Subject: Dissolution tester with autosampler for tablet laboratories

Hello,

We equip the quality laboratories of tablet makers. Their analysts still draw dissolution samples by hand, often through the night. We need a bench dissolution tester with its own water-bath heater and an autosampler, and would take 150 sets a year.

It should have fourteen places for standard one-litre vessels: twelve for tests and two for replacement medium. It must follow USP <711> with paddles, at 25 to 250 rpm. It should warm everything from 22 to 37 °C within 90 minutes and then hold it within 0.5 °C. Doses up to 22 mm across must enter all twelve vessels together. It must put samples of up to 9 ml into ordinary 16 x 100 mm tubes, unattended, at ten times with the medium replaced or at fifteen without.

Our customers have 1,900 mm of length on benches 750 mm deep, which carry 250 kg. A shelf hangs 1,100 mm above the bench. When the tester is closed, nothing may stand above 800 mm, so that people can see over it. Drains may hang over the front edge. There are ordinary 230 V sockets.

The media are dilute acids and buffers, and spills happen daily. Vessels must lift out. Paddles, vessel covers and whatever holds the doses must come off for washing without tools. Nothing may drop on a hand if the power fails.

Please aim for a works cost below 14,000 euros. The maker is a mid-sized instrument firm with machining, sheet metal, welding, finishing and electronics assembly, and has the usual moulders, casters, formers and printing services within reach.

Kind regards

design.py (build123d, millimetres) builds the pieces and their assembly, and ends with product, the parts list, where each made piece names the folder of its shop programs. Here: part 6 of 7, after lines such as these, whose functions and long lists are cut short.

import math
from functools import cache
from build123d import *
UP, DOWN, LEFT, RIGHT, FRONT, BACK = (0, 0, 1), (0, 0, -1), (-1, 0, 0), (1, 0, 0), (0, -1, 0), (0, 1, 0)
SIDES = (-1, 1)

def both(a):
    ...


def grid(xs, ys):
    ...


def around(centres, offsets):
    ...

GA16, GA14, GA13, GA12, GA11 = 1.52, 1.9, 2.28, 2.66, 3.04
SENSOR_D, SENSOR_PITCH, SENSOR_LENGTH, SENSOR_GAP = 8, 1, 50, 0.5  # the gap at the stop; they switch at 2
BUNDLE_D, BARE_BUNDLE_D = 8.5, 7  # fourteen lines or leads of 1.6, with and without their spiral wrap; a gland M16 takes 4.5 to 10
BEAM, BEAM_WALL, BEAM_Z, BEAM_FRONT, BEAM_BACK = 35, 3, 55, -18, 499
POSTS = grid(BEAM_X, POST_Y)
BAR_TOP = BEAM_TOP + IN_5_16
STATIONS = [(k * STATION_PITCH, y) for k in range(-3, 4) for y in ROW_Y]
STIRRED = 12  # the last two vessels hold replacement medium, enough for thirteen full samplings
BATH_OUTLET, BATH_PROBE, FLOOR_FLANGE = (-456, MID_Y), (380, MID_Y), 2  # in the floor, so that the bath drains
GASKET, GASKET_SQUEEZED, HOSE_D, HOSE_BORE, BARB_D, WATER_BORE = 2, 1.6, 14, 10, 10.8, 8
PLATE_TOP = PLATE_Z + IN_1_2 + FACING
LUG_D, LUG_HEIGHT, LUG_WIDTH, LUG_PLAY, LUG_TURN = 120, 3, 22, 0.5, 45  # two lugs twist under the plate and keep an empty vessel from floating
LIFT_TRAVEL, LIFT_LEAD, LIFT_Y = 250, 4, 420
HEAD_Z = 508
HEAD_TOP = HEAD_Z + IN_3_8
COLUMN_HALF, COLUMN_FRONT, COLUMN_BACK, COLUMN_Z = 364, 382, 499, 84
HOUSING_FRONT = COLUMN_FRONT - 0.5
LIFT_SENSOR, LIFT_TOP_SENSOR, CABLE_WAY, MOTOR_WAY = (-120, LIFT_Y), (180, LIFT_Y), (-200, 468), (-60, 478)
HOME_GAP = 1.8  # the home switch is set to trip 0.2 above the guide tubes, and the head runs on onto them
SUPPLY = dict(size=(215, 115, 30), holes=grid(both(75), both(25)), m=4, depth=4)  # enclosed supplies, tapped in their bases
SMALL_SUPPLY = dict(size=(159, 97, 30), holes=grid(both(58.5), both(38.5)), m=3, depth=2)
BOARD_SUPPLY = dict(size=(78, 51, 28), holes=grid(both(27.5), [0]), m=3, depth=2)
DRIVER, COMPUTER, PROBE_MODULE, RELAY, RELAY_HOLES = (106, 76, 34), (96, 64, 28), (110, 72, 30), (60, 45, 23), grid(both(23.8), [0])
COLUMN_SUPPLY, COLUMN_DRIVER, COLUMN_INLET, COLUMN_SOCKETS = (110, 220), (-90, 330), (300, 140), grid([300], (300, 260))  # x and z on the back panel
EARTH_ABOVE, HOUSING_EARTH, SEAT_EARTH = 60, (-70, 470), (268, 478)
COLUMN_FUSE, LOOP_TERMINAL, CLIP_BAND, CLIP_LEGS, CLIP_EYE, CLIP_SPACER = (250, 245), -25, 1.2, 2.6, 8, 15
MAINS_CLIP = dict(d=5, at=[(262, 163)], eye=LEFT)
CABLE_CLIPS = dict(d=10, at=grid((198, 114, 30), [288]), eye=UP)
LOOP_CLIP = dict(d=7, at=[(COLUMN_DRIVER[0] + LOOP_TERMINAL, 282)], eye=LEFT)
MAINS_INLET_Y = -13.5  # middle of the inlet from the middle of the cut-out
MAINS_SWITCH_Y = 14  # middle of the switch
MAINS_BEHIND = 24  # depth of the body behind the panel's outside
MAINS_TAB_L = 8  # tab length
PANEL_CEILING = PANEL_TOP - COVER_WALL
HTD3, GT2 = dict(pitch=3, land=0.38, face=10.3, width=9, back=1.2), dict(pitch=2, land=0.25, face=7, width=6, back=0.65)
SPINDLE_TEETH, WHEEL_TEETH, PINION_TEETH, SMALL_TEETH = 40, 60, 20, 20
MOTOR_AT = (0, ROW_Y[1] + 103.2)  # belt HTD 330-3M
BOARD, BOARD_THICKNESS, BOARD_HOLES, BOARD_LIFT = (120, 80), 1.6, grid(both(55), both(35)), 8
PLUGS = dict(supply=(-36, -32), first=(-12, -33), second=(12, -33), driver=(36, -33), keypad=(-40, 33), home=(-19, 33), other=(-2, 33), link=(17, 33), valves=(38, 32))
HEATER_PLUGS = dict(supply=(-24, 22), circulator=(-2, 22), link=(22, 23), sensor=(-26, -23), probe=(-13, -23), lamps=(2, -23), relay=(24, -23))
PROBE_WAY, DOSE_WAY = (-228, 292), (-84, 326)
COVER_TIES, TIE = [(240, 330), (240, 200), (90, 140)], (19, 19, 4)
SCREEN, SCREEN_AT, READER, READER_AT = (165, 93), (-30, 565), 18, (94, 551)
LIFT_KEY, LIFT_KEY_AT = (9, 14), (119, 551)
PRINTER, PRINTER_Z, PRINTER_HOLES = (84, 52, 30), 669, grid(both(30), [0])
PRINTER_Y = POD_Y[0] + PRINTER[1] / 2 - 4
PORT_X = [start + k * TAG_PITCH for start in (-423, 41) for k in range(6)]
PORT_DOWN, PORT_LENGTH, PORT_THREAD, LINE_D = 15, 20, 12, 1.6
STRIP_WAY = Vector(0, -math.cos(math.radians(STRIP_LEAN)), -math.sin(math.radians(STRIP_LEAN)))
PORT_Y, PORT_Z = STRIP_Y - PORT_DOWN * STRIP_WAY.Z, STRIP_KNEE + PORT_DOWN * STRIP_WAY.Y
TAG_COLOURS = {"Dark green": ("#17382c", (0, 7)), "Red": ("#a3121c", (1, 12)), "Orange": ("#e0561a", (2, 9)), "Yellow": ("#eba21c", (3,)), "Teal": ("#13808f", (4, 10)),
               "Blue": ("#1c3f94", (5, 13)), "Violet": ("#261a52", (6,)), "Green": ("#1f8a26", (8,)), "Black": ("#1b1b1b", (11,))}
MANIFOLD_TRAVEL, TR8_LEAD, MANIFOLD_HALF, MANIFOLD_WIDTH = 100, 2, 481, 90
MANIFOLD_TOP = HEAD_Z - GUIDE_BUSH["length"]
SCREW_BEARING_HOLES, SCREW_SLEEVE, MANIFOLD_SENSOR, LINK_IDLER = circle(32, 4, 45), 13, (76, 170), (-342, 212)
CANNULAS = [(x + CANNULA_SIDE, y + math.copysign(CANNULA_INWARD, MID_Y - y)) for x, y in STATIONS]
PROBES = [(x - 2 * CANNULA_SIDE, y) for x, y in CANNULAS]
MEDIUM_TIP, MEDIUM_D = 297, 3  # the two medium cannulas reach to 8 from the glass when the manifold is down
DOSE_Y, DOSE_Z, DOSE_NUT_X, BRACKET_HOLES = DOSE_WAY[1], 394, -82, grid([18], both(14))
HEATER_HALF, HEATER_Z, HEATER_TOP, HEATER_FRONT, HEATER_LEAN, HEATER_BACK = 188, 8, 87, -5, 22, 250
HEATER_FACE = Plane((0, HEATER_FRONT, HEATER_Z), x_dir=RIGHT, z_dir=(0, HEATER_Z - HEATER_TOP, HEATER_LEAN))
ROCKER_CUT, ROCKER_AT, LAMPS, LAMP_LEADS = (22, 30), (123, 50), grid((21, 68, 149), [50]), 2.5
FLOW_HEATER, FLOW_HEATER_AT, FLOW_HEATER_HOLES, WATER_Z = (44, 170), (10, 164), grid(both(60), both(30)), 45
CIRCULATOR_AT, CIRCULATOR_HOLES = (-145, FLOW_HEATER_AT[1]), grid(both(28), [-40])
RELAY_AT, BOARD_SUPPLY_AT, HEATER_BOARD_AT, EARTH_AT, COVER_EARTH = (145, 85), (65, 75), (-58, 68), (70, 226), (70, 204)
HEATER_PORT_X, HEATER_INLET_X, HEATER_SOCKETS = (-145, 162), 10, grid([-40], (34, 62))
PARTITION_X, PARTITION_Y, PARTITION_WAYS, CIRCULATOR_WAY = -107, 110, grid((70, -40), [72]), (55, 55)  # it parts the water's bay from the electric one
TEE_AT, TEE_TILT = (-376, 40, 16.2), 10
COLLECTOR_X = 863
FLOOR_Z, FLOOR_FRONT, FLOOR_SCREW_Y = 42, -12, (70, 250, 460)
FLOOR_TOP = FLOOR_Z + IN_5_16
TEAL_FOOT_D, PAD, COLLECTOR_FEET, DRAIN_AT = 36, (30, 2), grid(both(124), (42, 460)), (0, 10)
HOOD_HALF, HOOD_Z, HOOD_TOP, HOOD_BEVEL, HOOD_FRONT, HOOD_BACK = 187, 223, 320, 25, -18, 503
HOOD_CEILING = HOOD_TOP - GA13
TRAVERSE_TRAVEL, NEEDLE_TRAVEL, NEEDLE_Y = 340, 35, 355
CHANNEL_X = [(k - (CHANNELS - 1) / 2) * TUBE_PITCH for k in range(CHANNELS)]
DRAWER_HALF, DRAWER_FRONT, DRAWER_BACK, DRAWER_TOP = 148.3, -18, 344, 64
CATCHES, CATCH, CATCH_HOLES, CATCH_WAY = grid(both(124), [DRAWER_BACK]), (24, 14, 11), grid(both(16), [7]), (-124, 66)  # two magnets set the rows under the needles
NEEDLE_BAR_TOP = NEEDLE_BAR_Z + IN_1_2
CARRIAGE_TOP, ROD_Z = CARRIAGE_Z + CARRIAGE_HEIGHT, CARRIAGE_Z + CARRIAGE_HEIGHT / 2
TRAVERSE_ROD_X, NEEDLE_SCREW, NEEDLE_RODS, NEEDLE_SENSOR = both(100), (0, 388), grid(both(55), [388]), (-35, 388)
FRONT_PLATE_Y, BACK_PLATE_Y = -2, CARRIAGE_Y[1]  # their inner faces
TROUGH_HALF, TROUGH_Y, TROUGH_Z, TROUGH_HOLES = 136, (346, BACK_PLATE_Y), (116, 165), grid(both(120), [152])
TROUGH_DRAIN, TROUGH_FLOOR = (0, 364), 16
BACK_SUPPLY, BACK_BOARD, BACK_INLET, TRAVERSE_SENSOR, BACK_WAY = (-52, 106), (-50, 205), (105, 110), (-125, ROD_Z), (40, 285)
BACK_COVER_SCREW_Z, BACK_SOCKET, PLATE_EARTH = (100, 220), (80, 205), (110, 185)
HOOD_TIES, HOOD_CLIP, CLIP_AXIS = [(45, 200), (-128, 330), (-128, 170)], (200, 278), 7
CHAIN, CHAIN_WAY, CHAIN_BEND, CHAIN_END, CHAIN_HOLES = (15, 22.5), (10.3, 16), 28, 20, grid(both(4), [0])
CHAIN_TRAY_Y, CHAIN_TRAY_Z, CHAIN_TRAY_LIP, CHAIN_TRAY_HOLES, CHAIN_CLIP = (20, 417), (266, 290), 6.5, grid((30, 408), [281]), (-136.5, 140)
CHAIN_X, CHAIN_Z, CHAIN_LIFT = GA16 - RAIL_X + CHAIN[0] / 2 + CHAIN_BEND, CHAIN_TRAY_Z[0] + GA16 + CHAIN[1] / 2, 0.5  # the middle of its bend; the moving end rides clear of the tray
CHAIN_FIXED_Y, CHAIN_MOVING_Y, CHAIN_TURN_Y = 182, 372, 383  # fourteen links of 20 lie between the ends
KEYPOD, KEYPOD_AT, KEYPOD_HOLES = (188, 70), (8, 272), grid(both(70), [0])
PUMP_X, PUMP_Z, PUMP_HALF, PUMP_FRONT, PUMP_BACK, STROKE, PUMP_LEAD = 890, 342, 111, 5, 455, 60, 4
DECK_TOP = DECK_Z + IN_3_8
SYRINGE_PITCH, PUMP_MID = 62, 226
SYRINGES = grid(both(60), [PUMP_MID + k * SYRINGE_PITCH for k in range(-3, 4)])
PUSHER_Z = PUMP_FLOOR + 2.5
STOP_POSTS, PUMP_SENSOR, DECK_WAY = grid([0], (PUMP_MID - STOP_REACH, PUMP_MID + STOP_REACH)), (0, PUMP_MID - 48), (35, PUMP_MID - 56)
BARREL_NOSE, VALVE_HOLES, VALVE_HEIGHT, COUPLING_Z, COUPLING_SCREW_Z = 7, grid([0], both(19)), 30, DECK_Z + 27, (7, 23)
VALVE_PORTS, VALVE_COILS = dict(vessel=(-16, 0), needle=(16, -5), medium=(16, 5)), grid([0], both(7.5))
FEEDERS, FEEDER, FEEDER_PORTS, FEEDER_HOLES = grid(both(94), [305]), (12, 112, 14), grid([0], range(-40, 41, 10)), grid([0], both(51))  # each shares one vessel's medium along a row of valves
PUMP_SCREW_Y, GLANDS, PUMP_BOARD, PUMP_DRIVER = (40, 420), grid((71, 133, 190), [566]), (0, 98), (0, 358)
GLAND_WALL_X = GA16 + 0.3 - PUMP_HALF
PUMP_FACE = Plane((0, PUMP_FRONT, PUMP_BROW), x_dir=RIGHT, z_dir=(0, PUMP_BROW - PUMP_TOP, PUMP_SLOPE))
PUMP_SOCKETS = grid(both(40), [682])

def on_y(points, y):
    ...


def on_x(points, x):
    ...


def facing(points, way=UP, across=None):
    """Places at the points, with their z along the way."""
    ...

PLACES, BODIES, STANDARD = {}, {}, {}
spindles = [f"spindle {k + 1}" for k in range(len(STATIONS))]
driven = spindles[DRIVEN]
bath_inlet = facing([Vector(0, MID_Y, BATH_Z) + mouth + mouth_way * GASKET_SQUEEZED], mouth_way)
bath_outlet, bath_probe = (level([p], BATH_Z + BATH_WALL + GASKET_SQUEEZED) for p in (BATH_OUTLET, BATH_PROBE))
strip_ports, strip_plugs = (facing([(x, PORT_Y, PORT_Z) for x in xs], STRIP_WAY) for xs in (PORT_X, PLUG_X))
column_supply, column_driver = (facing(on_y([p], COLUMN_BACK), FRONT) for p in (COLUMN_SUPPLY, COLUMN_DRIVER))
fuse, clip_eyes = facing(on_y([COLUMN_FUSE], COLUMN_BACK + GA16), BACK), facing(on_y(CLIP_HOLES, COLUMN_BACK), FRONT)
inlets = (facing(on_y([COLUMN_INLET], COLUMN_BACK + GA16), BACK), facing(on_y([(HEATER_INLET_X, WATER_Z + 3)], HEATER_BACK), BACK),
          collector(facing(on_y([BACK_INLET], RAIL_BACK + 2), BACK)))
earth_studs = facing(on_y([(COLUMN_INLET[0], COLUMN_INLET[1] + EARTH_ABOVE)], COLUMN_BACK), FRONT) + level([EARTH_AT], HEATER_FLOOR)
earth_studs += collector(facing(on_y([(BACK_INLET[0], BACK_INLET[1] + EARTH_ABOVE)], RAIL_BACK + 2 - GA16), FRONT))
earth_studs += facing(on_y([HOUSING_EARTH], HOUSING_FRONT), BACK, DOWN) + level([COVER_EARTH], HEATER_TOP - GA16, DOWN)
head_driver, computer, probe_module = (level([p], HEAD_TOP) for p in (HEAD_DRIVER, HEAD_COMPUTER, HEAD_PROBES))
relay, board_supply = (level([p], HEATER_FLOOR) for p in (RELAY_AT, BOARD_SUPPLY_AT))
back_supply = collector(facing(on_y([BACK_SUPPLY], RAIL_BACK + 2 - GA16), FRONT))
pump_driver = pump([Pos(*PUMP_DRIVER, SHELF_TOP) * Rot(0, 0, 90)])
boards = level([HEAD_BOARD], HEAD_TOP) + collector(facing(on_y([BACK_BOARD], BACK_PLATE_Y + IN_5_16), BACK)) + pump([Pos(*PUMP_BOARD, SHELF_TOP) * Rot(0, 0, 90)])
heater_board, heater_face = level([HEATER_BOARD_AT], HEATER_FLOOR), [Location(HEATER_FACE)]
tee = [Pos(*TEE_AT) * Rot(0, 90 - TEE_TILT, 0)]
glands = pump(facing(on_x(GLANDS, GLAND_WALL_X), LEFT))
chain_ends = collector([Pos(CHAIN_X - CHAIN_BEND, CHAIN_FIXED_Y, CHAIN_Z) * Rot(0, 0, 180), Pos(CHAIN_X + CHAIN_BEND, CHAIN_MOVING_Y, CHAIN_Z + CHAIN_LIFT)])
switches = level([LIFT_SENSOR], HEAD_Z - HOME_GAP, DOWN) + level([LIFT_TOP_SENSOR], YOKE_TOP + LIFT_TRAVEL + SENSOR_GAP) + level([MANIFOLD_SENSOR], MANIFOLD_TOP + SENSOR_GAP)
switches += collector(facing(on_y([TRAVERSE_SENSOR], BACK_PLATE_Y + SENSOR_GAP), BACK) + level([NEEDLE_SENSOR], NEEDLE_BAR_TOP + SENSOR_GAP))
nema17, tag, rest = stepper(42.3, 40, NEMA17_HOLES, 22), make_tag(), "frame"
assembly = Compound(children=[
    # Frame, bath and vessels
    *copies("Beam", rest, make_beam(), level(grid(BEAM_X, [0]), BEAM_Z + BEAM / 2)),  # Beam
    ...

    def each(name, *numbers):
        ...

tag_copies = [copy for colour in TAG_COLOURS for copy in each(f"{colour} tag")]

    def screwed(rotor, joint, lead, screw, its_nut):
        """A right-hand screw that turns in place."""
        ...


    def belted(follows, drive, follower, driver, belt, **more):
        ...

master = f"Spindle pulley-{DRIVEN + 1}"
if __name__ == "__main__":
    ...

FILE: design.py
    couples = [
        screwed("lift screw", "lift", LIFT_LEAD, "Lift screw-1", "Lift nut-1"), screwed("manifold rotor", "manifold", TR8_LEAD, "Manifold screw-1", "Manifold nut-1"),
        screwed("dose rotor", "dose", TR8_LEAD, "Dose screw-1", "Dose nut-1"), screwed("pump screw", "plungers", PUMP_LEAD, "Ball screw-1", "Ball nut-1"),
        screwed("needle rotor", "needles", TR8_LEAD, "Needle screw-1", "Needle nut-1"),
        belted("idle screw", "manifold rotor", "Link pulley-1", "Link pulley-2", "Link belt-1"), belted("link idler", "manifold rotor", "Link idler-1", "Link pulley-2", "Link belt-1"),
        belted("spindle rotor", driven, "Drive pinion-1", "Drive wheel-1", "Drive belt-1"),
        *[belted(name, driven, follower, master, "Spindle belt-1") for name, follower in zip(spindles, each("Spindle pulley")) if name != driven],
        *[belted(f"idler {k + 1}", driven, idler, master, "Spindle belt-1", crossed=True) for k, idler in enumerate(each("Idler"))],
        {"follows": "traverse rotor", "drive": "traverse", "ratio": 360 / (SMALL_TEETH * GT2["pitch"]), "between": ["Traverse pulley-1", "Belt clamp-1"], "belt": "Traverse belt-1"},
        belted("traverse idler", "traverse rotor", "Traverse idler-1", "Traverse pulley-1", "Traverse belt-1"),
        {"follows": "chain bend", "drive": "traverse", "ratio": 0.5, "cable": True},  # the moving run draws the bend along at half its speed
    ]
    # Steppers are reckoned at half their holding torque, the spindles' at a third; trapezoidal screws at 35 per cent, and they hold without current; on acetal nuts that is to be tested.
    drives = [
        {"joint": "lift", "by": ["Lift motor-1", "Lift motor output-1"], "rated": 900, "peak": 1400, "speed": 15},
        {"joint": driven, "by": ["Spindle motor-1", "Spindle motor shaft-1"], "rated": 1.8, "peak": 2.8, "speed": 1800},
        {"joint": "manifold", "by": ["Manifold motor-1", "Manifold screw-1"], "rated": 150, "peak": 200, "speed": 20},
        {"joint": "dose", "by": ["Dose motor-1", "Dose screw-1"], "rated": 60, "peak": 200, "speed": 32},
        {"joint": "plungers", "by": ["Pump motor-1", "Pump motor shaft-1"], "rated": 800, "peak": 1200, "speed": 5},
        {"joint": "traverse", "by": ["Traverse motor-1", "Traverse motor shaft-1"], "rated": 26, "peak": 33, "speed": 50},
        {"joint": "needles", "by": ["Needle motor-1", "Needle screw-1"], "rated": 150, "peak": 200, "speed": 20},
    ]

    def put(names, way=UP, travel=150):
        names = [names] if isinstance(names, str) else names
        return {"put": [copy for name in names for copy in (each(name) if name in PLACES else [name])], "from": list(way), "travel": travel}

    def fit(name, *numbers, travel=None, also=None, back=False):
        """Steps that bring copies in along their own axes, as a screw goes in; also: the other part of the same unit."""
        ways = {}
        for k in numbers or range(1, len(PLACES[name]) + 1):
            way = Plane(PLACES[name][k - 1]).z_dir * (-1 if back else 1)
            ways.setdefault(tuple(round(v, 4) + 0 for v in way), []).extend(f"{piece}-{k}" for piece in (name, also) if piece)
        length = travel or float(STANDARD[name]["bought"].rpartition("x")[2]) + 2
        return [put(names, way, length) for way, names in ways.items()]

    def reach_in(name, numbers, out, aside=None):
        """Steps for copies that come from the side, from outside their ring unless a way is given, and then along their own axes."""
        places = {k: PLACES[name][k - 1] for k in numbers}
        middle = sum((place.position for place in places.values()), Vector()) / len(places)
        return [{"put": [f"{name}-{k}"], "path": [list(Plane(place).z_dir * out), list(Vector(aside or place.position - middle).normalized() * 400)]} for k, place in places.items()]

    def group(name, *steps):
        return {"group": name, "steps": list(steps)}

    def laid(belt):
        return {"put": [belt], "in_place": "wound"}

    def span(first, last):
        return range(first, last + 1)

    def board_steps(board, first, way):
        numbers = span(first, first + 3)
        return [put(each("Board spacer", *numbers), way), put(board, way), *fit("Board screw", *numbers)]

    def inlet_steps(k, *sockets):
        screws = (2 * k - 1, 2 * k)
        return [*earth_steps(k), *fit("Mains inlet", k, travel=60, also="Mains rocker"), *fit("Inlet screw", *screws), *fit("Inlet nut", *screws, travel=30), *socket_steps(*sockets)]

    def earth_steps(k):
        """The first five earth points are studs, the last two screws."""
        tag_steps = [*fit("Earth tag", k, travel=20), *fit("Toothed washer", k, travel=20)]
        if k > len(earth_studs):
            return tag_steps + fit("Earth screw", k - len(earth_studs))
        return fit("Earth stud", k, travel=20, back=True) + tag_steps + fit("Earth nut", k, travel=20)

    def switch_steps(k, way):
        return [put(f"Switch-{k}", way), *fit("Switch nut", k, travel=55)]

    def supply_steps(*numbers):
        return [*fit("Supply washer", *numbers, travel=10), *fit("Supply screw", *numbers)]

    def socket_steps(*numbers):
        return [*fit("Link socket", *numbers, travel=30), *fit("Link socket nut", *numbers, travel=15)]

    def thrust_steps(k, screw, its_nut):
        return [put(f"Thrust cup-{k}"), put([f"Thrust outer ring-{k}", f"Thrust inner ring-{k}"]), put([screw, its_nut], DOWN), put(f"Thrust nut-{k}")]

    feet, stations = span(1, len(POSTS)), span(1, len(STATIONS))
    frame_steps = [
        put("Beam"), put("Foot boss", DOWN), *fit("Beam cap", travel=30), put("Cross bar"), put("Lift seat"), put("Switch plate", RIGHT),
        *[group(f"foot {k}", put([f"Foot base-{k}", f"Foot stud-{k}"]), put(f"Foot lock nut-{k}")) for k in feet], *[put(f"@foot {k}", DOWN, 60) for k in feet],
        *[group(f"cheek {k}", put(f"Lift cheek-{k}"), *fit("Cheek dowel", k, k + 2)) for k in (1, 2)], put("@cheek 1"), put("@cheek 2"), *fit("Seat screw"), *earth_steps(6),
        put("Cable shield"), *fit("Shield screw", 1, 2),
        # The bushes are bonded in line on a rod, and the rods are screwed to the yoke while they stand in the bushes
        *[group(f"guide {k}", put(f"Guide tube-{k}"), *fit("Lift bush", k, k + 2, travel=70, back=True)) for k in (1, 2)],
        group("lift drive", *thrust_steps(1, "Lift screw", "Lift nut"), put("Lower bridge"), *reach_in("Thrust cup screw", span(1, 4), 22), put(["Lift motor", "Lift motor output"]), *fit("Lift motor screw"),
              put("@guide 1"), put("@guide 2"), *fit("Guide tube screw"), *switch_steps(2, UP), *fit("Cable liner", *span(1, 4), travel=20), put("Yoke", DOWN), *reach_in("Lift nut screw", span(1, 4), 22),
              put("Lift rod", UP, 500), *fit("Yoke screw")),
        put("@lift drive", UP, 450), *fit("Bridge screw"), *fit("Shield screw", 3, 4), group("lift housing", put("Lift housing"), *earth_steps(4)), put("@lift housing", UP, 500), *fit("Lift side screw", *span(1, 8)),
        group("upper bridge", put("Upper bridge"), *switch_steps(1, UP), put("Cable liner-5")), put("@upper bridge"), *fit("Lift side screw", *span(9, 12)),
        group("lift back", put("Lift back"), put(["Tester supply", "Lift driver"], FRONT), *fit("Tester supply screw"), *fit("Lift driver screw"), *fit("Lift driver nut", travel=40), *inlet_steps(1, 4, 5),
              *fit("Fuse holder", travel=40), *fit("Fuse nut", travel=35), *fit("Clip screw"), put("Clip spacer", FRONT, 40), put(["Mains clip", "Cable clip", "Loop clip"], FRONT, 40),
              put("Clip washer", FRONT, 40), put("Clip nut", FRONT, 40)),
        put("@lift back", BACK), *fit("Lift back screw"),
        put("Bath support"), put("Bath tray", UP, 600), *fit("Tray screw"), put("Post stud"), put("Post collar"), put(["Post", "Pilot post"], UP, 500), put("Bath mat", UP, 600),
        group("bath", put("Bath"), *fit("Bulkhead gasket", travel=20), *fit("Bulkhead", 1, travel=50), put(["Bath outlet", "Bath probe"], UP, 220), *fit("Bulkhead nut", 1, 2, 3, travel=40, back=True)),
        group("vessel plate", put("Vessel plate"), put("Plate locator", DOWN), put("Locator washer", DOWN), *fit("Locator screw")),
        put("@bath", UP, 500), put("Knob stud"), put("@vessel plate", UP, 300), put("Plate facing", UP, 300), put("Knob"),
        *[group(f"vessel {k}", put(f"Centring ring-{k}"), put(f"Vessel-{k}", UP, 200)) for k in stations],
        *[{**put(f"@vessel {k}", UP, 450), "turn": {"at": [x, y, PLATE_TOP], "axis": list(UP), "angle": -LUG_TURN}} for k, (x, y) in zip(stations, STATIONS)],
    ]
    head_steps = [
        group("manifold", put("Manifold bar"), put("Guide bush"), *fit("Guide bush screw", *span(1, 8)), put(["Idle nut", "Manifold nut"]), *fit("Manifold nut screw"),
              put(["Cannula union", "Medium union"]), put(["Cannula", "Medium cannula"], DOWN, 220), put("Probe", UP, 200)),
        group("lids", put("Lid plate"), put("Vessel cover", DOWN), put("Lid bush", DOWN), put("Cover nut"), put("Dose slide"), put("Slide pin"), put("Slide knob stud"), put("Slide knob"),
              group("dose drive", put("Dose motor bracket"), put(["Dose motor", "Dose screw"], RIGHT), *fit("Dose motor screw")),
              group("dose nut", put("Dose nut bracket"), put("Dose nut", RIGHT), *fit("Dose nut screw")),
              put("@dose drive"), *fit("Bracket screw"), put("@dose nut", LEFT), put("Thumb screw", UP, 30)),
        group("strip", put("Strip"), *fit("Sample port", travel=30), *fit("Port plug", travel=30), *fit("Port nut", travel=12), *fit("Line grip", travel=20), put(tag_copies, FRONT, 60)),
        *[group(f"paddle {k}", put(f"Paddle shaft-{k}"), put(f"Paddle blade-{k}", DOWN)) for k in span(1, STIRRED)],
        # Each bearing is pressed by its inner ring, while its outer ring slips into the housing
        *[group(f"cartridge {k}", put(f"Spindle-{k}"), put([f"Nose outer ring-{k}", f"Nose inner ring-{k}"]), put(f"Wave washer-{k}"), put(f"Spindle housing-{k}"),
                put([f"Spindle outer ring-{k}", f"Spindle inner ring-{k}"])) for k in stations],
        group("head", put("Head plate"), *[put(f"@cartridge {k}") for k in stations], *fit("Housing screw"),
              put("Shim"), put("Spindle pulley"), *fit("Pulley screw"), put(["Idler stud", "Idler"]), put("Idler washer", DOWN), put("Idler nut", DOWN), laid("Spindle belt-1"),
              put("Drive wheel"), *fit("Drive set screw", 1),
              group("spindle drive", put("Motor stand-1"), put(each("Motor nut", *span(1, 4)), DOWN), put(["Spindle motor", "Spindle motor shaft"]), *fit("Motor screw", *span(1, 4)), put("Drive pinion", DOWN), *fit("Drive set screw", 2)),
              put("@spindle drive"), *fit("Stand screw", *span(1, 4)), laid("Drive belt-1"),
              put(["Manifold motor", "Manifold screw"], UP, 250), put(each("Motor washer", *span(1, 4)), DOWN), *fit("Manifold motor screw"),
              group("idle screw", put("Idle screw"), put(["Screw outer ring", "Screw inner ring"], DOWN, 200), put("Screw cup")), put("@idle screw", UP, 250), *fit("Screw cup screw"),
              put("Screw sleeve", DOWN, 200), put("Link pulley", DOWN, 200), *fit("Link pulley screw"), put(["Link idler stud", "Link idler"], DOWN), put("Link idler washer"), put("Link idler nut"),
              laid("Link belt-1"), *switch_steps(3, UP), put(["Head gland", "Dose gland"]), put(["Guide rod", "Lid post"], DOWN), *fit("Hanger screw"),
              put("Head rib"), *fit("Rib screw"), put("@strip", DOWN), *fit("Strip screw"), put("@manifold", DOWN, 250), put("Shaft collar", DOWN),
              put("Chuck", DOWN), *fit("Collar screw"), put("@lids", DOWN), *fit("Lid screw"), put("Filter", DOWN, 60),
              *[put(f"@paddle {k}", DOWN, 300) for k in span(1, STIRRED)], put("Blank shaft", DOWN, 200),
              *board_steps("Controller board-1", 1, UP), put(["Stepper driver-1", "Computer", "Probe module"]), *fit("Head unit screw")),
        put("@head", UP, 450), put("Rod socket"), *fit("Socket screw"), *fit("Rod top screw", travel=70),  # the sockets find their places on the rods
        group("cover", put("Console"), put(["Printer", "Printer lid"]), *fit("Printer screw"),
              group("screen", put("Bezel"), put(["Display", "Fingerprint reader"], BACK), *fit("Lift key frame", travel=30, also="Lift key")), put("@screen", FRONT), put("Head cover", DOWN, 250), *fit("Console screw"), put(each("Tie mount", 1, 2, 3), DOWN)),
        put("@cover", UP, 250), *fit("Cover screw"), put("Rod cap"),
    ]
    heater_steps = [
        group("water way", put("Circulator"), put("Hose clip-4", RIGHT), put("Link hose", RIGHT), put("Hose clip-5", RIGHT), put("Flow heater", RIGHT), put("Hose clip-6", RIGHT), put("Return hose", RIGHT),
              put("Suction hose", BACK), put("Hose clip-1", BACK), put(each("Hose clip", 2, 3), BACK)),
        group("heater cover", put("Heater cover"), *earth_steps(5), put("Cover seal", DOWN)),
        group("heater", put("Heater base"), {"put": ["Heater partition-1"], "path": [[0, HEATER_LEAN + 3, 0], [0, 0, 150]]}, *fit("Partition grommet", travel=20), put(["Heater nut", "Relay nut"], DOWN), *fit("Heater cover nut", travel=20), put("Heater foot", DOWN),
              *fit("Heater fascia", travel=30), *fit("Rocker frame", travel=40, also="Rocker"), *reach_in("Lamp", span(1, 3), -15, (0, 1, 2)),
              *fit("Bulkhead", 2, 3, travel=50), *reach_in("Bulkhead nut", (4, 5), -28, UP), *inlet_steps(2, 6, 7), *fit("Inlet boot", travel=40, back=True),
              {"put": ["@water way"], "path": [[0, -14, 0], [0, 0, 150]]}, *fit("Heater unit screw"),
              put(["Relay", "Heater supply"]), *fit("Relay screw"), *supply_steps(1, 2), *board_steps("Heater board", 13, UP), put("@heater cover"), *fit("Heater cover screw")),
        put("@heater", FRONT, 400), put(["Hose tee", "Hose coupling"], FRONT),
        put(["Stop switch", "Stop button"], FRONT), *fit("Stop switch screw"),
    ]
    collector_steps = [
        group("carriage", put("Carriage"), put("Traverse bush", FRONT), put("Needle bush"), put(["Needle motor", "Needle screw"]), put(each("Motor washer", *span(5, 8)), DOWN), put(each("Motor washer", *span(9, 12)), DOWN),
              *fit("Needle motor screw"), *switch_steps(5, UP),
              group("needle bar", put("Needle bar"), put("Needle nut"), *fit("Needle nut screw"), put("Needle rod"), *fit("Needle rod screw"), put("Needle holder", DOWN), put("Needle", DOWN)),
              put("@needle bar", DOWN), put("Stop washer"), *fit("Stop screw")),
        group("hood", put("Hood"), put("Hood front", FRONT), put("Hood back", BACK), put("Grommet", FRONT), put(each("Tie mount", 4, 5, 6), DOWN), put("Keypad pod", FRONT), *fit("Pod screw"), *fit("Collector keypad", travel=30), put("Sleeve clip-1", LEFT)),
        group("back cover", put("Back cover"), *inlet_steps(3, 3), put("Sampler supply", FRONT), *supply_steps(*span(3, 6))),
        group("rack", put("Rack floor"), put("Rack side-1", LEFT), put("Rack side-2", RIGHT), put("Rack shelf"), put("Rack top")),

        group("tray", put("Rack tray"), put("Handle"), *fit("Handle screw"), put("@rack"), put("Test tube")),
        group("collector", put("Collector floor"), put(each("Teal foot stud", *span(1, 4)), DOWN), put(["Collector foot", "Drain fitting"], DOWN), put(each("Foot pad", *span(1, 4)), DOWN), put(["Tray catch", "Tray switch"]), *fit("Catch screw"),
              put("Base rail-1", LEFT), put("Base rail-2", RIGHT), put("Back plate"), *fit("Rail screw"), put("Rinse trough", FRONT), *fit("Trough screw"), put("Hose barb", DOWN), *switch_steps(4, BACK),
              put("Traverse rod", FRONT), *fit("Traverse rod screw", 1, 2), put("@carriage", FRONT, 500), put("Stop sleeve", FRONT), put("Front plate", FRONT), *fit("Traverse rod screw", 3, 4),
              group("traverse drive", put(["Traverse motor", "Traverse motor shaft"]), put("Traverse pulley", RIGHT), *fit("Traverse pulley screw"), put("Motor spacer", RIGHT), put("Top rail-2", RIGHT),
                    *fit("Traverse motor screw"), put(["Traverse idler stud", "Traverse idler"], LEFT), put("Traverse idler washer", RIGHT), put("Traverse idler nut", RIGHT)),
              group("left rail", put("Top rail-1"), put("Chain tray", RIGHT), *fit("Chain tray screw"), put("Sleeve clip-2"), put("Chain end-1"), *fit("Chain screw", 1, 2)),
              put("@left rail", LEFT), put("@traverse drive", RIGHT), *fit("Top rail screw"), laid("Traverse belt-1"), put("Belt clamp", LEFT, 30), *fit("Clamp screw"),
              group("chain end", put("Chain bracket"), put("Chain spacer", LEFT), put("Chain end-2", LEFT), *fit("Chain screw", 3, 4)), put("@chain end"), *fit("Chain screw", 5, 6), put("Chain bend"),
              put("Strut-1", LEFT), put("Strut-2", RIGHT), *fit("Strut screw"), *fit("Cable liner", 6, 7, travel=20), *fit("Small liner", 3, travel=20), *earth_steps(7), *board_steps("Controller board-2", 5, BACK),
              put("@back cover", BACK), *fit("Back cover screw"), put("@hood"), *fit("Hood screw"), put("@tray", FRONT, 420)),
        put("@collector", RIGHT, 300),
    ]
    pump_steps = [
        group("pump drive", *thrust_steps(2, "Ball screw", "Ball nut"), put("Pusher", DOWN), *reach_in("Ball nut screw", span(1, 4), 45), put("Pusher bush"), *fit("Guide bush screw", *span(9, 16)),
              put("Stop post stud"), put("Stop post"), put("Pump deck"), *reach_in("Thrust cup screw", span(5, 8), 22), put("Small liner-2", DOWN, 20), put("Coupling"),
              group("pump stand", put("Motor stand-2"), put(each("Motor nut", *span(5, 8)), DOWN)), put("@pump stand"), *fit("Stand screw", *span(5, 8)), *fit("Stroke screw"), put("Stroke nut"),
              put(["Pump motor", "Pump motor shaft"]), *fit("Motor screw", *span(5, 8)), *fit("Coupling screw", travel=120)),
        group("pump cover", put("Pump cover"), put("Pump front", FRONT), put("Pump back", BACK), *socket_steps(1, 2), *fit("Pump keypad", travel=30)),
        group("glands", put("Gland wall"), *fit("Gland", travel=20), *fit("Gland nut", travel=15)),
        *[group(f"guard {k}", put(f"Guard-{k}"), put(f"Front guard-{k}", FRONT)) for k in (1, 2)],
        group("pump", put("Pump base"), put(["Front upright", "Rear upright", "Pump rod"]), *fit("Pump base screw", *span(1, 6)), put("Rod washer", UP, 250), put("Pump switch", DOWN), put(["Switch nut-6", "Small liner-1"], DOWN),
              put("@pump drive", UP, 300), *fit("Deck screw", *span(1, 6)), put("Left spine", LEFT), put("Right spine", RIGHT), *fit("Spine screw"),
              put(each("Pillar", 1, 3), LEFT), put(each("Pillar", 2, 4), RIGHT), *fit("Pump base screw", *span(7, 10)), *fit("Deck screw", *span(7, 10)),
              put(["Barrel", "Barrel ring", "Plunger"], UP, 250), *fit("Plunger screw", travel=40), put(["Valve", "Medium manifold"]), *fit("Valve screw"), *fit("Medium manifold screw"),
              put("@glands"), *fit("Gland wall screw"), put("Shelf stud"), put("Shelf post"), put("Pump shelf"), *fit("Shelf screw"),
              put(each("Teal foot stud", *span(5, 8)), DOWN), put("Pump foot", DOWN), put(each("Foot pad", *span(5, 8)), DOWN), put("@guard 1", LEFT), put("@guard 2", RIGHT), *fit("Guard screw"),
              *board_steps("Controller board-3", 9, UP), put("Stepper driver-2"), *fit("Pump driver screw"), put("@pump cover", UP, 250), *fit("Pump cover screw")),
        put("@pump"),
    ]

    def run(body, corners, radius):
        """The points and directions along a polyline whose corners are rounded."""
        corners = [Vector(corner) for corner in corners]
        legs = [b - a for a, b in zip(corners, corners[1:])]
        room = [leg.length * (0.5 if 0 < k < len(legs) - 1 else 0.95) for k, leg in enumerate(legs)]
        points = [(corners[0], legs[0])]
        for k, (before, after) in enumerate(zip(legs, legs[1:])):
            back = min(radius * math.tan(math.radians(before.get_angle(after)) / 2), room[k], room[k + 1])
            points += [(corners[k + 1] - before.normalized() * back, before), (corners[k + 1] + after.normalized() * back, after)]
        points = [(p, way) for (p, way), (q, _) in zip(points, points[1:] + [(corners[-1], 0)]) if (q - p).length > 2] + [(corners[-1], legs[-1])]
        return [[body, [round(v, 1) for v in p], [round(v, 3) for v in way.normalized()]] for p, way in points]

    def cable(d, finish, *runs, radius=0):
        """runs: a body and the corners that it carries; between two runs the cable hangs free."""
        return {"d": d, "finish": finish, "through": [point for body, *corners in runs for point in run(body, corners, radius or 4 * d)]}

    def wire(d, *corners, on=rest, finish="black rubber"):
        return cable(d, finish, (on, *corners))

    def hose(d, *corners, bend=5):
        return cable(d, HOSE, (rest, *corners), radius=bend * d)

    def local(place, *points):
        return [(place * Pos(*point)).position for point in points]

    def plug(board, name, rise, plugs=PLUGS):
        """Up from a connector."""
        return local(board, *[(*plugs[name], BOARD_LIFT + BOARD_THICKNESS + z) for z in (0, rise)])

    def terminal(unit, size, x, rise):
        """Up from a module's terminal strip."""
        return local(unit[0], *[(x, 5 - size[1] / 2, size[2] / 2 + z) for z in (0, rise)])

    def under(unit, size, x, drop):
        """Down from the terminal strip of a module on the wall."""
        return local(unit[0], *[(x, 10 - size[1] / 2 - y, size[2] / 2 + 4) for y in (0, drop)])

    def supply_side(y, out):
        """Sideways from the terminals of the tester's supply."""
        length, _, height = SUPPLY["size"]
        return local(column_supply[0], *[(length / 2 - 14 + x, y, height / 2 + 4) for x in (0, out)])

    def flag(y):
        """A flag terminal on a tab of the tester's inlet; its lead leaves along the panel."""
        return local(inlets[0][0], (0, y, -MAINS_BEHIND - MAINS_TAB_L / 2))[0]

    def clipped(clip, back=0, up=0):
        """The places of a lead in its clips."""
        return [(x, COLUMN_BACK - CLIP_SPACER - CLIP_BAND - clip["d"] / 2 + back, z + up) for x, z in clip["at"]]

    def along_clips(back, up, start, end):
        (_, y, z), *_ = clipped(CABLE_CLIPS, back, up)
        return [(start, y, z), (end, y, z)]

    def chained(d, finish, out, up, before, after):
        """Through the cable chain, so far outward and upward from its middle; before lies on the frame, after on the carriage."""
        r, z = CHAIN_BEND + out, CHAIN_Z + up
        (left, right), near, far = (COLLECTOR_X + CHAIN_X + x for x in both(r)), CHAIN_TURN_Y - 3, CHAIN_TURN_Y + r
        bend = run("chain bend", [(left, near, z), (left, far, z), (right, far, z), (right, near, z)], r)
        return {"d": d, "finish": finish, "through": run(rest, [*before, (left, CHAIN_FIXED_Y, z)], 4 * d) + bend + run("carriage", [(right, CHAIN_MOVING_Y, z), *after], 4 * d)}

    def supply_end(unit, supply, y, rise):
        """Up from a power supply's terminals."""
        length, _, height = supply["size"]
        return local(unit[0], *[(length / 2 - 7, y, height / 2 + z) for z in (0, rise)])

    def relay_end(x, y, rise):
        return local(relay[0], *[(24 * x, 12.7 * y, 14 + z) for z in (0, rise)])

    def inlet_tab(k, y, out):
        """Away from an inlet's tabs."""
        return local(inlets[k][0], *[(0, y, -MAINS_BEHIND - MAINS_TAB_L - z) for z in (0, out)])

    def moved(x, *points):
        return [(x + dx, y, z) for dx, y, z in points]

    HOSE, EARTH, GREY = "#f1f0f4 plastic", "#7fae2a plastic", "#55585c plastic"
    head_board, collector_board, pump_board = boards
    EARTH_TAB = MAINS_INLET_Y + 2

    # Supply rails:
    #   230 V at each of the three C14 inlets, with its two-pole switch and fuse (tester T4 A, heater T6.3 A, collector T2 A); the switch stops every drive behind it.
    #   One plug feeds all three inlets through the Stop switch in front, which latches and cuts both poles.
    #   Earth: from each inlet to a stud of its own, and on to its supply's earth terminal, the lift housing, the frame, the heater's cover and body and the collector's back plate. Head and pump carry 24 V only.
    #   24 V 14.6 A, Tester supply, behind a fuse T10 A: Lift driver, and through the head loop (2 x 1.5 mm2 and RS-485) Controller board-1, Stepper driver-1, Computer and Probe module.
    #   24 V 6.5 A, Sampler supply: Controller board-2, and through a link cable (4 A, of which 3.2 are drawn) Controller board-3, Stepper driver-2 and the valves.
    #   24 V 1.1 A, Heater supply: Heater board and Circulator. 230 V 4.4 A: Rocker, Relay, cut-out and Flow heater in series, and back through the Rocker's second pole.
    #   5 V 0.5 A on each board for its logic; 5 V 3 A from the Computer for Display, Fingerprint reader and Printer. The tester's two link cables carry RS-485 only.
    # Motors and sensors:
    #   Lift motor (limited to 4 A upward and 1.5 A downward) and its encoder: Lift driver, 8 A; Switch-1 and Switch-2 on that driver's limit inputs.
    #   Lift key: its own three cores to that driver's two enable inputs. The head moves only while the key is held, whatever the Computer does, and the key's other side frees what is caught.
    #   Spindle motor (2.8 A) and its encoder: Stepper driver-1, 4.2 A. Pump motor (2.8 A): Stepper driver-2, 4.2 A.
    #   Manifold and Dose motors (set to 1.5 A): the first and second output of Controller board-1; Switch-3 on its home input. The dose slide homes against its pins.
    #   Traverse and Needle motors (set to 1.5 A): the first and second output of Controller board-2; Switch-4, Switch-5 and Collector keypad on its inputs;
    #   Tray switch on a spare key input: nothing moves while it is open.
    #   Valves (needle coils and medium coils on an output each, 1.5 A, never both), Pump switch and Pump keypad: Controller board-3. Probes: Probe module.
    #   Bath probe, on which the heater regulates, the Flow heater's own Pt100, which limits it, its flow switch and the Lamps: Heater board.
    #   One board serves three places, so some of its plugs stay empty.
    # There are no brakes: the screws of the lift and needles lock themselves; whether the manifold's do on their acetal nuts is to be tested. The only fan is the Tester supply's own.
    to_driver = [(-20, 486, 382), (-20, 482, 274), *under(column_driver, DRIVER, 42, 28)[::-1]]
    (clip_x, clip_y, _), fuse_side, fuse_end = clipped(MAINS_CLIP)[0], *local(fuse[0], (-5.7, 0, -20), (0, 0, -28))
    head_loop = (rest, *under(column_driver, DRIVER, LOOP_TERMINAL, 3)[:1], *clipped(LOOP_CLIP, up=-8))
    lift_wiring = [
        wire(5, flag(MAINS_SWITCH_Y), (clip_x, clip_y, flag(MAINS_SWITCH_Y).Z), *supply_side(-20, clip_x - supply_side(0, 0)[0].X)[::-1]),
        wire(2.5, flag(EARTH_TAB), (338, 472.5, flag(EARTH_TAB).Z), (338, 497, 200), (314, 497, 200), finish=EARTH),
        wire(2.5, (314, 497, 200), (338, 497, 200), *along_clips(0, 3.7, 338, -14), (-14, 476, 386), (MOTOR_WAY[0], 481, 386), (MOTOR_WAY[0], 481, 438),
             *[(HOUSING_EARTH[0], HOUSING_FRONT + 2, z) for z in (438, HOUSING_EARTH[1] - 14)], finish=EARTH),
        wire(2.5, (314, 497, 200), (345, 497, 200), (345, SEAT_EARTH[1], BAR_TOP + 2), (SEAT_EARTH[0] + 14, SEAT_EARTH[1], BAR_TOP + 2), finish=EARTH),
        wire(2.5, (314, 497, 200), (338, 497, 200), *supply_side(-8, 338 - supply_side(0, 0)[0].X)[::-1], finish=EARTH),
        # 24 V to the driver: the plus core passes the fuse
        wire(2.5, supply_side(25, 0)[0], fuse_side, finish="#b3261e plastic"),
        wire(2.5, fuse_end, *along_clips(-1.3, -2.8, COLUMN_FUSE[0], -10), (-10, 476.5, 250), *under(column_driver, DRIVER, 2.5, 52)[::-1], finish="#b3261e plastic"),
        wire(2.5, *supply_side(10, 24), *along_clips(1.3, -2.8, supply_side(10, 24)[1].X, -10), (-10, 479.5, 247), *under(column_driver, DRIVER, -2.5, 55)[::-1]),
        wire(4, (142, 430, 444), (168, 430, 444), (168, 478, 450), (*MOTOR_WAY, 450), (*MOTOR_WAY, 382), *to_driver),
        wire(3, (*LIFT_SENSOR, HEAD_Z - HOME_GAP - SENSOR_LENGTH), (*LIFT_SENSOR, 440), (-63, 476, 440), (-63, 476, 385), *to_driver),
        wire(3, *local(switches[1], (0, 0, SENSOR_LENGTH)), (*LIFT_TOP_SENSOR, 476), (-57, 480, 476), (-57, 480, 385), *to_driver),
        *[wire(4, (x, 490.5, z), (x, 474, z), *along_clips(2.75 * side, 1.2, 260, -13), (-13, 478, 258 + 2 * side), *under(column_driver, DRIVER, 20 + 3 * side, 44 - 2 * side)[::-1], finish=GREY)
          for side, (x, z) in zip(SIDES, COLUMN_SOCKETS)],
        # The head loop, with the RS-485 pair and the lift key's cores inside its sheath
        *[cable(d, GREY, head_loop, ("head", (*CABLE_WAY, 145), (*CABLE_WAY, 572), *plug(head_board, name, 45)[::-1]), radius=26) for d, name in ((LOOP_CLIP["d"], "supply"), (3, "link"))],
    ]
    # In the head, leads lie on the plate under the belts, run behind them, or are tied up to the cover.
    tied, low = PANEL_CEILING - TIE[2] - 2.1, HEAD_TOP + 2.2
    to_console = [(240, 380, tied), (240, 140, tied), (50, 140, tied), (0, 120, 590)]
    head_wiring = [
        wire(5, *plug(head_board, "driver", 45), (-60, 402, 572), (100, 402, 572), *terminal(head_driver, DRIVER, -35, 38)[::-1], on="head"),
        wire(4, *plug(head_board, "supply", 52), (-60, 396, 579), (115, 396, 579), *terminal(head_driver, DRIVER, -18, 45)[::-1], on="head"),
        wire(5, *terminal(head_driver, DRIVER, 30, 55), (110, 420, 600), (0, 420, 642.5), (0, 386.4, 642.5), on="head"),
        wire(3, *terminal(head_driver, DRIVER, 0, 55), (60, MOTOR_AT[1], 656.5), (20, MOTOR_AT[1], 656.5), on="head"),
        wire(4, *plug(head_board, "link", 43), *terminal(computer, COMPUTER, -30, 38)[::-1], on="head", finish=GREY),
        wire(3, *plug(head_board, "link", 36), *terminal(probe_module, PROBE_MODULE, 40, 30)[::-1], on="head", finish=GREY),
        wire(4, *terminal(computer, COMPUTER, 0, 60), *to_console, (0, 75, 590), (0, 75, 634), (0, 15.5, 634), (0, 15.5, 616.5), on="head"),
        wire(3, *terminal(computer, COMPUTER, 12, 60), *to_console, (5, 75, 590), (5, 75, 630), (READER_AT[0], 16, 630), (READER_AT[0], 16, 564), on="head"),
        wire(3, *terminal(computer, COMPUTER, 24, 60), *to_console, (-5, 78, 590), (-5, 78, 638), (0, PRINTER_Y, 638), (0, PRINTER_Y, PRINTER_Z), on="head"),
        *[cable(1.5, GREY, head_loop, ("head", (*CABLE_WAY, 145), (*CABLE_WAY, 596), (240, 450, 596), *to_console, (5, 72, 590), (5, 72, 626),
                                                                          (x, 16.5, 626), (x, 16.5, LIFT_KEY_AT[1] + LIFT_KEY[1] / 2)), radius=10) for x, _ in around([LIFT_KEY_AT], grid((-3, 0, 3), [0]))],
        wire(4, *plug(head_board, "first", 33), (-152, 335, 560), (-135, 296, low), (350, 296, low), (350, 250, low), (350, 250, 551.5), (380, 250, 551.5), (380, 226.2, 551.5), on="head"),
        wire(4, *plug(head_board, "second", 35), (*DOSE_WAY, 562), (*DOSE_WAY, 450), (34, DOSE_Y, 450), (34, DOSE_Y, DOSE_Z + 26.2), on="head", finish="#b4b6b9 plastic"),
        wire(3, *plug(head_board, "home", 40), (-135, 345, 567), (-115, 302, low), (105, 302, low), (105, 170, low), (105, 170, 546), (*MANIFOLD_SENSOR, 546), *local(switches[2], (0, 0, SENSOR_LENGTH)), on="head"),
        *[wire(1.6, (x, y, MANIFOLD_TOP + 9), (x, y, 494), (x, 185, 490), (x + math.copysign(20, PROBE_WAY[0] - x), 185, 485), (PROBE_WAY[0], 185, 485), (PROBE_WAY[0], 205, 485), on="manifold", finish=GREY) for x, y in PROBES],
        cable(BUNDLE_D, GREY, ("manifold", (PROBE_WAY[0], 200, 485), (PROBE_WAY[0], 232, 485)), ("head", (*PROBE_WAY, 445), (*PROBE_WAY, 578), *terminal(probe_module, PROBE_MODULE, -20, 45)[::-1])),
    ]
    socket_z, (heater_link, probe_socket) = PUMP_SOCKETS[0][1], HEATER_SOCKETS
    link_cables = [
        wire(6, (300, 506.5, 300), (300, 550, 300), (330, 560, 3), (PUMP_X - 40, 545, 3), (PUMP_X - 40, 520, socket_z), (PUMP_X - 40, PUMP_BACK + 6, socket_z), finish=GREY),
        wire(6, (PUMP_X + 40, PUMP_BACK + 6, socket_z), (PUMP_X + 40, 520, socket_z), (COLLECTOR_X + BACK_SOCKET[0], 540, BACK_SOCKET[1]), (COLLECTOR_X + BACK_SOCKET[0], 504, BACK_SOCKET[1]), finish=GREY),
        wire(6, (300, 506.5, 260), (300, 535, 260), (200, 545, 3), (-40, 520, 3), (-40, 350, 3), *on_y([heater_link], 300), *on_y([heater_link], HEATER_BACK + 6), finish=GREY),
        wire(4, *local(bath_probe[0], (0, 0, -22)), (*BATH_PROBE, BAR_TOP + 2.2), (BATH_PROBE[0], 303, BAR_TOP + 2.2), (0, 303, BAR_TOP + 2.2), (-25, 345, BAR_TOP), *on_y([probe_socket], 345), *on_y([probe_socket], HEATER_BACK + 6), finish=GREY),
    ]

    def heater_plug(name, rise):
        return plug(heater_board[0], name, rise, HEATER_PLUGS)

    def rocker(x):
        return local(Location(HEATER_FACE), *[(ROCKER_AT[0] + x, ROCKER_AT[1], -z) for z in (19.5, 40)])

    def lamp_lead(x, y, side, pin):
        """Each lamp has a pin of its own; the fourth is their common return."""
        x += side * LAMP_LEADS / 2
        return wire(1, *moved((pin - 1.5) * 2.5, *heater_plug("lamps", 58 - 4 * pin)), (x, 36, 77 - 4 * pin), *local(Location(HEATER_FACE), (x, y, -18), (x, y, -6.5)))

    mains_way, signal_way = (on_y([way], PARTITION_Y - 16) + on_y([way], PARTITION_Y + 18) for way in PARTITION_WAYS)
    element_y = FLOW_HEATER_AT[1]
    heater_wiring = [
        wire(4, *inlet_tab(1, MAINS_SWITCH_Y, 21), (48, 197, 74), (70, 160, 74), *mains_way[::-1], *rocker(-6)[::-1]),
        wire(2.5, *inlet_tab(1, EARTH_TAB, 16), (105, 208, 40), (105, EARTH_AT[1], 12), (EARTH_AT[0] + 14, EARTH_AT[1], 11.6), finish=EARTH),
        wire(2.5, (EARTH_AT[0] + 14, EARTH_AT[1], 11.6), (135, EARTH_AT[1], 12), (135, COVER_EARTH[1], 83), (COVER_EARTH[0] + 14, COVER_EARTH[1], 83.4), finish=EARTH),
        wire(2.5, (EARTH_AT[0] + 14, EARTH_AT[1], 11.6), (100, EARTH_AT[1], 12), (100, 208, WATER_Z), (40, 208, WATER_Z), (40, element_y + 22, WATER_Z), finish=EARTH),
        wire(2.5, (EARTH_AT[0] + 14, EARTH_AT[1], 11.6), (115, EARTH_AT[1], 12), (115, 190, 72), (70, 150, 72), *mains_way[::-1], (70, 75, 72), *supply_end(board_supply, BOARD_SUPPLY, 0, 48)[::-1], finish=EARTH),
        wire(2.5, *rocker(6), *relay_end(-1, -1, 22)[::-1]), wire(2.5, *rocker(0), *supply_end(board_supply, BOARD_SUPPLY, -12, 26)[::-1]),
        wire(3, *relay_end(-1, 1, 44), (100, 82, 72), *mains_way, (60, element_y, 72), (18, element_y, 71)),
        wire(3, *rocker(-3), *mains_way, (10, 135, 72), (10, element_y - 8, 71), finish="#2a5db0 plastic"),
        wire(3, *supply_end(board_supply, BOARD_SUPPLY, 12, 32), *heater_plug("supply", 36)[::-1]), wire(2.5, *heater_plug("relay", 42), *relay_end(1, -1, 38)[::-1]),
        wire(3, *heater_plug("circulator", 36), *on_x([CIRCULATOR_WAY], PARTITION_X + 18), *on_x([CIRCULATOR_WAY], CIRCULATOR_AT[0]), (CIRCULATOR_AT[0], 76, WATER_Z), (CIRCULATOR_AT[0], element_y - 70, WATER_Z)),
        wire(2.5, *heater_plug("sensor", 53), *signal_way, (-20, 128, WATER_Z), (-20, element_y - 22, WATER_Z)),
        *[lamp_lead(*lamp_at, side, k if side < 0 else 3) for k, lamp_at in enumerate(LAMPS) for side in SIDES],
        *[wire(3, *heater_plug(name, 53), *signal_way[k:], (x, 200, 72), (x, 222, z), (x, HEATER_BACK - 10, z), finish=GREY) for k, name, (x, z) in zip((1, 0), ("link", "probe"), HEATER_SOCKETS)],
    ]
    to_hood, hung = [(40, 455, 285), (40, 408, 285), (45, 408, 310)], HOOD_CEILING - TIE[2] - 1.6
    LEAD_LANE, LINE_LANE = 5, -4.2  # in the chain the leads lie above the sample lines
    lane = CHAIN_Z + LEAD_LANE

    def to_chain(out):
        """Forward under the hood's ties, and down into the chain's fixed end."""
        return [(HOOD_TIES[1][0] - out, 390, hung), (HOOD_TIES[1][0] - out, 128, hung), (CHAIN_X - CHAIN_BEND - out, 128, lane)]

    collector_wiring = [
        wire(5, *inlet_tab(2, MAINS_SWITCH_Y, 18), *supply_end(back_supply, SMALL_SUPPLY, -26, 27)[::-1]),
        wire(2.5, *moved(COLLECTOR_X, (119, 494.5, 170), (140, 494.5, 170), (140, 430, PLATE_EARTH[1]), (PLATE_EARTH[0] + 14, 430, PLATE_EARTH[1])), finish=EARTH),
        wire(2.5, *inlet_tab(2, EARTH_TAB, 11), *moved(COLLECTOR_X, (140, 455, 150), (140, 494.5, 170), (119, 494.5, 170)), finish=EARTH),
        wire(2.5, *moved(COLLECTOR_X, (119, 494.5, 170), (140, 494.5, 170), (140, 456, 160), (60, 456, 160)), *supply_end(back_supply, SMALL_SUPPLY, -10, 26)[::-1], finish=EARTH),
        wire(4, *supply_end(back_supply, SMALL_SUPPLY, 28, 31), *moved(COLLECTOR_X, (28, 450, 172), (20, 482, 200)), *plug(collector_board, "supply", 43)[::-1]),
        wire(4, *plug(collector_board, "link", 30), *moved(COLLECTOR_X, (*BACK_SOCKET[:1], 467, BACK_SOCKET[1]), (*BACK_SOCKET[:1], 488, BACK_SOCKET[1])), finish=GREY),
        wire(4, *plug(collector_board, "first", 36), *moved(COLLECTOR_X, (40, 473, 222), (88, 456, 222), (88, 456, 243.6))),
        wire(3, *plug(collector_board, "home", 48), *moved(COLLECTOR_X, (TRAVERSE_SENSOR[0], 486, ROD_Z), (TRAVERSE_SENSOR[0], BACK_PLATE_Y + SENSOR_GAP + SENSOR_LENGTH, ROD_Z))),
        wire(2.5, *plug(collector_board, "keypad", 24), *moved(COLLECTOR_X, (0, 461, 260), *to_hood, (45, 370, hung), (45, 14, hung), (KEYPOD_AT[0], 14, KEYPOD_AT[1]), (KEYPOD_AT[0], HOOD_FRONT - 12, KEYPOD_AT[1] + 1))),
        wire(2.5, *moved(COLLECTOR_X, (CATCHES[0][0], DRAWER_BACK + CATCH[1], FLOOR_TOP + 6), (CATCHES[0][0], 378, FLOOR_TOP + 6), *on_y([CATCH_WAY], 402), *on_y([CATCH_WAY], 455), (CATCH_WAY[0], 457, 150)),
             *plug(collector_board, "keypad", 20)[::-1]),
        chained(3, "black rubber", -2, LEAD_LANE, [*plug(collector_board, "second", 28), *moved(COLLECTOR_X, *to_hood, *to_chain(-2))],
                moved(COLLECTOR_X, (CHAIN_X + CHAIN_BEND - 2, 351, lane), (-27, 351, lane), (-27, 411.7, 297), (-8, 411.7, 297))),
        chained(2.5, "black rubber", 2, LEAD_LANE, [*plug(collector_board, "other", 20), *moved(COLLECTOR_X, (20, 457, 260), *to_hood, *to_chain(2))],
                moved(COLLECTOR_X, (CHAIN_X + CHAIN_BEND + 2, 355, lane), (NEEDLE_SENSOR[0], 355, lane), (*NEEDLE_SENSOR, lane), (*NEEDLE_SENSOR, NEEDLE_BAR_TOP + SENSOR_GAP + SENSOR_LENGTH))),
        # The chain's two straight runs
        *[cable(CHAIN[0], "black plastic", (body, *local(end, (0, 0, 0)), (x, y + CHAIN_END / 2 - 1, z)), ("chain bend", (x, CHAIN_TURN_Y, z), (x, CHAIN_TURN_Y + 3, z)))
          for body, end in zip((rest, "carriage"), chain_ends) for x, y, z in [end.position]],
    ]
    # The leads to the pump's cover are long enough to stand it aside.
    valve_top = DECK_TOP + 52
    pump_wiring = [
        *[wire(4, *moved(PUMP_X, (x, PUMP_BACK - 10, z), (x, 410, z), (2 * x, 340, z), (2 * x, 50, z), (1.2 * x, 50, z)), *plug(pump_board, name, 37)[::-1], finish=GREY)
          for (x, z), names in zip(PUMP_SOCKETS, (["link"], ["link", "supply"])) for name in names],
        wire(4, *plug(pump_board, "driver", 43), *terminal(pump_driver, DRIVER, -30, 36)[::-1]),
        wire(4, *plug(pump_board, "supply", 50), *terminal(pump_driver, DRIVER, -10, 43)[::-1]),
        wire(5, *terminal(pump_driver, DRIVER, 30, 44), *moved(PUMP_X, (0, 330, 696), (0, 280, 696), (0, 280, 655.5), (0, PUMP_MID + 33.2, 655.5))),
        wire(2.5, *moved(PUMP_X, (*PUMP_SENSOR, PUSHER_Z - SENSOR_GAP - 20), (*PUMP_SENSOR, 323), (*DECK_WAY, 323), (*DECK_WAY, 606), (52, 176, 620), (52, 176, 682)), *plug(pump_board, "home", 37)[::-1]),
        wire(2.5, *plug(pump_board, "keypad", 48), *moved(PUMP_X, (-45, 190, 694), (0, 190, 694), (0, 62, 694), (0, 48, 668)), *local(Pos(PUMP_X) * Location(PUMP_FACE), (0, 30, -14), (0, 30, 0))),
        *[wire(2.5, *moved(PUMP_X, (x, y, valve_top), (x, y, 676), (x, 143, 676)), *plug(pump_board, "valves", 31)[::-1]) for x, y in SYRINGES],
    ]

    # PTFE sample lines of 1.6, gathered in spiral wrap. Each runs uncut from its cannula through its port to a valve; a second goes from the valve to a needle, a third to a medium manifold.
    # A line of 3 from each of the two last vessels feeds one manifold; the last two syringes draw a blank from it. They are drawn in lengths that meet
    # A sampling: draw from the vessel, push to the needle, draw medium, push it into the vessel.
    def to_port(cannula, x):
        """A bight behind the strip pays out the manifold's travel."""
        lane = cannula[0] + 26
        far = max(lane, x) + 70
        return cable(1.6, HOSE, ("manifold", (*cannula, MANIFOLD_TOP + 9), (*cannula, 494), (lane, cannula[1] - 6, 492), (lane, 86, 486), (lane + 12, 86, 486)),
                     ("head", (far - 14, 86, 486), (far, 86, 486), (far, 84, 462), (x + 16, 84, 462), *local(facing([(x, PORT_Y, PORT_Z)], STRIP_WAY)[0], (0, 0, -32), (0, 0, PORT_LENGTH + 9))))

    def from_port(k, x):
        start, ahead = local(strip_ports[k], (0, 0, PORT_LENGTH + 9), (0, 0, PORT_LENGTH + 24))
        y, z, reach = 3.5 + 2 * (k % 4), 364 + 2 * (k // 4), min(GATHER[0] - x - 50, 330 if k < 3 else 230)
        return cable(1.6, HOSE, ("head", start, ahead, (x + 0.2 * reach, y, 405), (x + 0.7 * reach, y, z), (GATHER[0] - 45, y, z), GATHER), radius=250)

    def marker(k, x):
        """A sleeve in its tag's colour, where the line comes level."""
        _, (x, y, z), _ = next(point for point in from_port(k, x)["through"] if point[2][0] > 0.99)
        return wire(4, (x - 4, y, z), (x + 4, y, z), on="head", finish=next(f"{shade} plastic" for shade, numbers in TAG_COLOURS.values() if k in numbers))

    def valve_port(syringe, name):
        return around([syringe], [VALVE_PORTS[name]])[0]

    def from_gland(gland, port, d=LINE_D):
        (y, z), x = GLANDS[gland], FEEDERS[0][0]
        corners = dict.fromkeys([(GLAND_WALL_X, y, z), (x, y, z), (x, y, 616), (port[0], y, 616), (*port, 616), (*port, DECK_TOP + VALVE_HEIGHT)])
        return wire(d, *moved(PUMP_X, *corners), finish=HOSE)

    def feeder_lines(row):
        """From the medium's gland to a row's manifold, and from there to each of its valves."""
        inlet, *outlets = around([FEEDERS[row]], FEEDER_PORTS)
        ports = [valve_port(syringe, "medium") for syringe in SYRINGES[row::2]] + [valve_port(SYRINGES[STIRRED + row], "vessel")]
        return [from_gland(1, inlet, MEDIUM_D),
                *[wire(LINE_D, *moved(PUMP_X, (*a, DECK_TOP + VALVE_HEIGHT), (*a, 609), (*b, 609), (*b, DECK_TOP + VALVE_HEIGHT)), finish=HOSE) for a, b in zip(outlets, ports)]]

    def at_gland(k, out):
        return local(glands[k], (0, 0, out), (0, 0, 0))

    GATHER = (470, 7, 382)
    wrap_end = (COLLECTOR_X + CHAIN_CLIP[0], CHAIN_CLIP[1] + 14, CHAIN_TRAY_Z[0] + GA16 + CLIP_AXIS)
    bare_lines = chained(BARE_BUNDLE_D, HOSE, -1, LINE_LANE, [wrap_end], moved(COLLECTOR_X, *[(x, 344, CHAIN_Z) for x in (CHAIN_X + CHAIN_BEND - 1.5, -58)]))

    sample_lines = [
        *[to_port(cannula, x) for cannula, x in zip(CANNULAS, PORT_X)], *[line(k, x) for k, x in enumerate(PORT_X) for line in (from_port, marker)],
        cable(8, HOSE, ("head", GATHER, (520, 10, 388)), (rest, (680, 68, 514), *at_gland(0, 64)), radius=60),
        *[wire(MEDIUM_D, (x, y, MANIFOLD_TOP + 9), (x, y, 502), (490, 185, 496), (510, 185, 484), on="manifold", finish=HOSE) for x, y in CANNULAS[STIRRED:]],
        cable(7.5, HOSE, ("manifold", (505, 185, 486), (550, 195, 484)), (rest, (612, 225, 400), (630, 230, 290), (640, 215, 200), (672, 150, 180), (668, 100, 300), (655, 100, 420), (700, 128, 520), *at_gland(1, 50)), radius=80),
        *[from_gland(0, valve_port(syringe, "vessel")) for syringe in SYRINGES[:STIRRED]], *[from_gland(2, valve_port(syringe, "needle")) for syringe in SYRINGES], *feeder_lines(0), *feeder_lines(1),
        # The needles' lines come up inside the hood's skirt and over the rail; their wrap ends at the chain, and a free bight behind it pays out the needles' stroke
        cable(BUNDLE_D, HOSE, (rest, *at_gland(2, 55)[::-1], (700, 170, 500), (664, 165, 400), *[(COLLECTOR_X - HOOD_HALF - CLIP_AXIS, HOOD_CLIP[0], z) for z in (330, 235)], (630, 250, 190), (630, 250, 125), (668, 170, 115),
                               (672, 55, 165), (686.5, 35, 205), (686.5, 35, 306), (wrap_end[0], 74, 306), (wrap_end[0], 114, wrap_end[2]), wrap_end), radius=30),
        {**bare_lines, "through": bare_lines["through"] + run("needle bar", moved(COLLECTOR_X, (0, NEEDLE_Y, 248), (0, NEEDLE_Y, 238)), 0)},
        *[wire(1.6, *moved(COLLECTOR_X, (0, NEEDLE_Y, 242), (0, NEEDLE_Y, 230), (x, NEEDLE_Y, 230), (x, NEEDLE_Y, NEEDLE_BAR_TOP + 4)), on="needle bar", finish=HOSE) for x in CHANNEL_X],
    ]

    # Silicone hoses: from the bath's floor through the tee to the heater, and back to its end; the two drains hang over the bench's edge.
    (inlet_x, outlet_x), drain = HEATER_PORT_X, COLLECTOR_X + DRAIN_AT[0]
    hoses = [
        hose(HOSE_D, *local(tee[0], (0, 0, -24), (0, 0, -70)), (-520, 45, 10), (-585, 90, 40), (-645, 200, 70), (-595, 245, 130), (*BATH_OUTLET, 66), *local(bath_outlet[0], (0, 0, -28)), bend=4),
        hose(HOSE_D, *local(tee[0], (0, 0, 24), (0, 0, 60)), (-282, 150, 48), (-275, 333, 34), (inlet_x, 333, WATER_Z), (inlet_x, HEATER_BACK + 28, WATER_Z)),
        hose(HOSE_D, (outlet_x, HEATER_BACK + 28, WATER_Z), (outlet_x, 328, WATER_Z), (270, 320, 34), (360, 300, 74), (460, 300, 74), (560, 300, 30), (650, 290, 20), (680, 260, 90), (648, 200, 200), *local(bath_inlet[0], (0, 0, 104), (0, 0, 28))),
        hose(HOSE_D, *local(tee[0], (0, -12, 0), (0, -110, 0)), (TEE_AT[0] + 6, -80, -200), bend=4),
        hose(12, (drain, DRAIN_AT[1] - 12, FLOOR_Z - 12), (drain - 8, -50, FLOOR_Z - 12), (drain + 10, -82, -60), (drain + 34, -90, -200), bend=4),
        hose(12, (drain, TROUGH_DRAIN[1], TROUGH_Z[0] - 10), (drain, TROUGH_DRAIN[1], FLOOR_Z - 12), (drain, DRAIN_AT[1] + 12, FLOOR_Z - 12), bend=4),
    ]
    # The stop switch's two leads run back along the bench, to the socket and to the three inlets
    on_bench = 4 - BEAM_Z - BEAM / 2
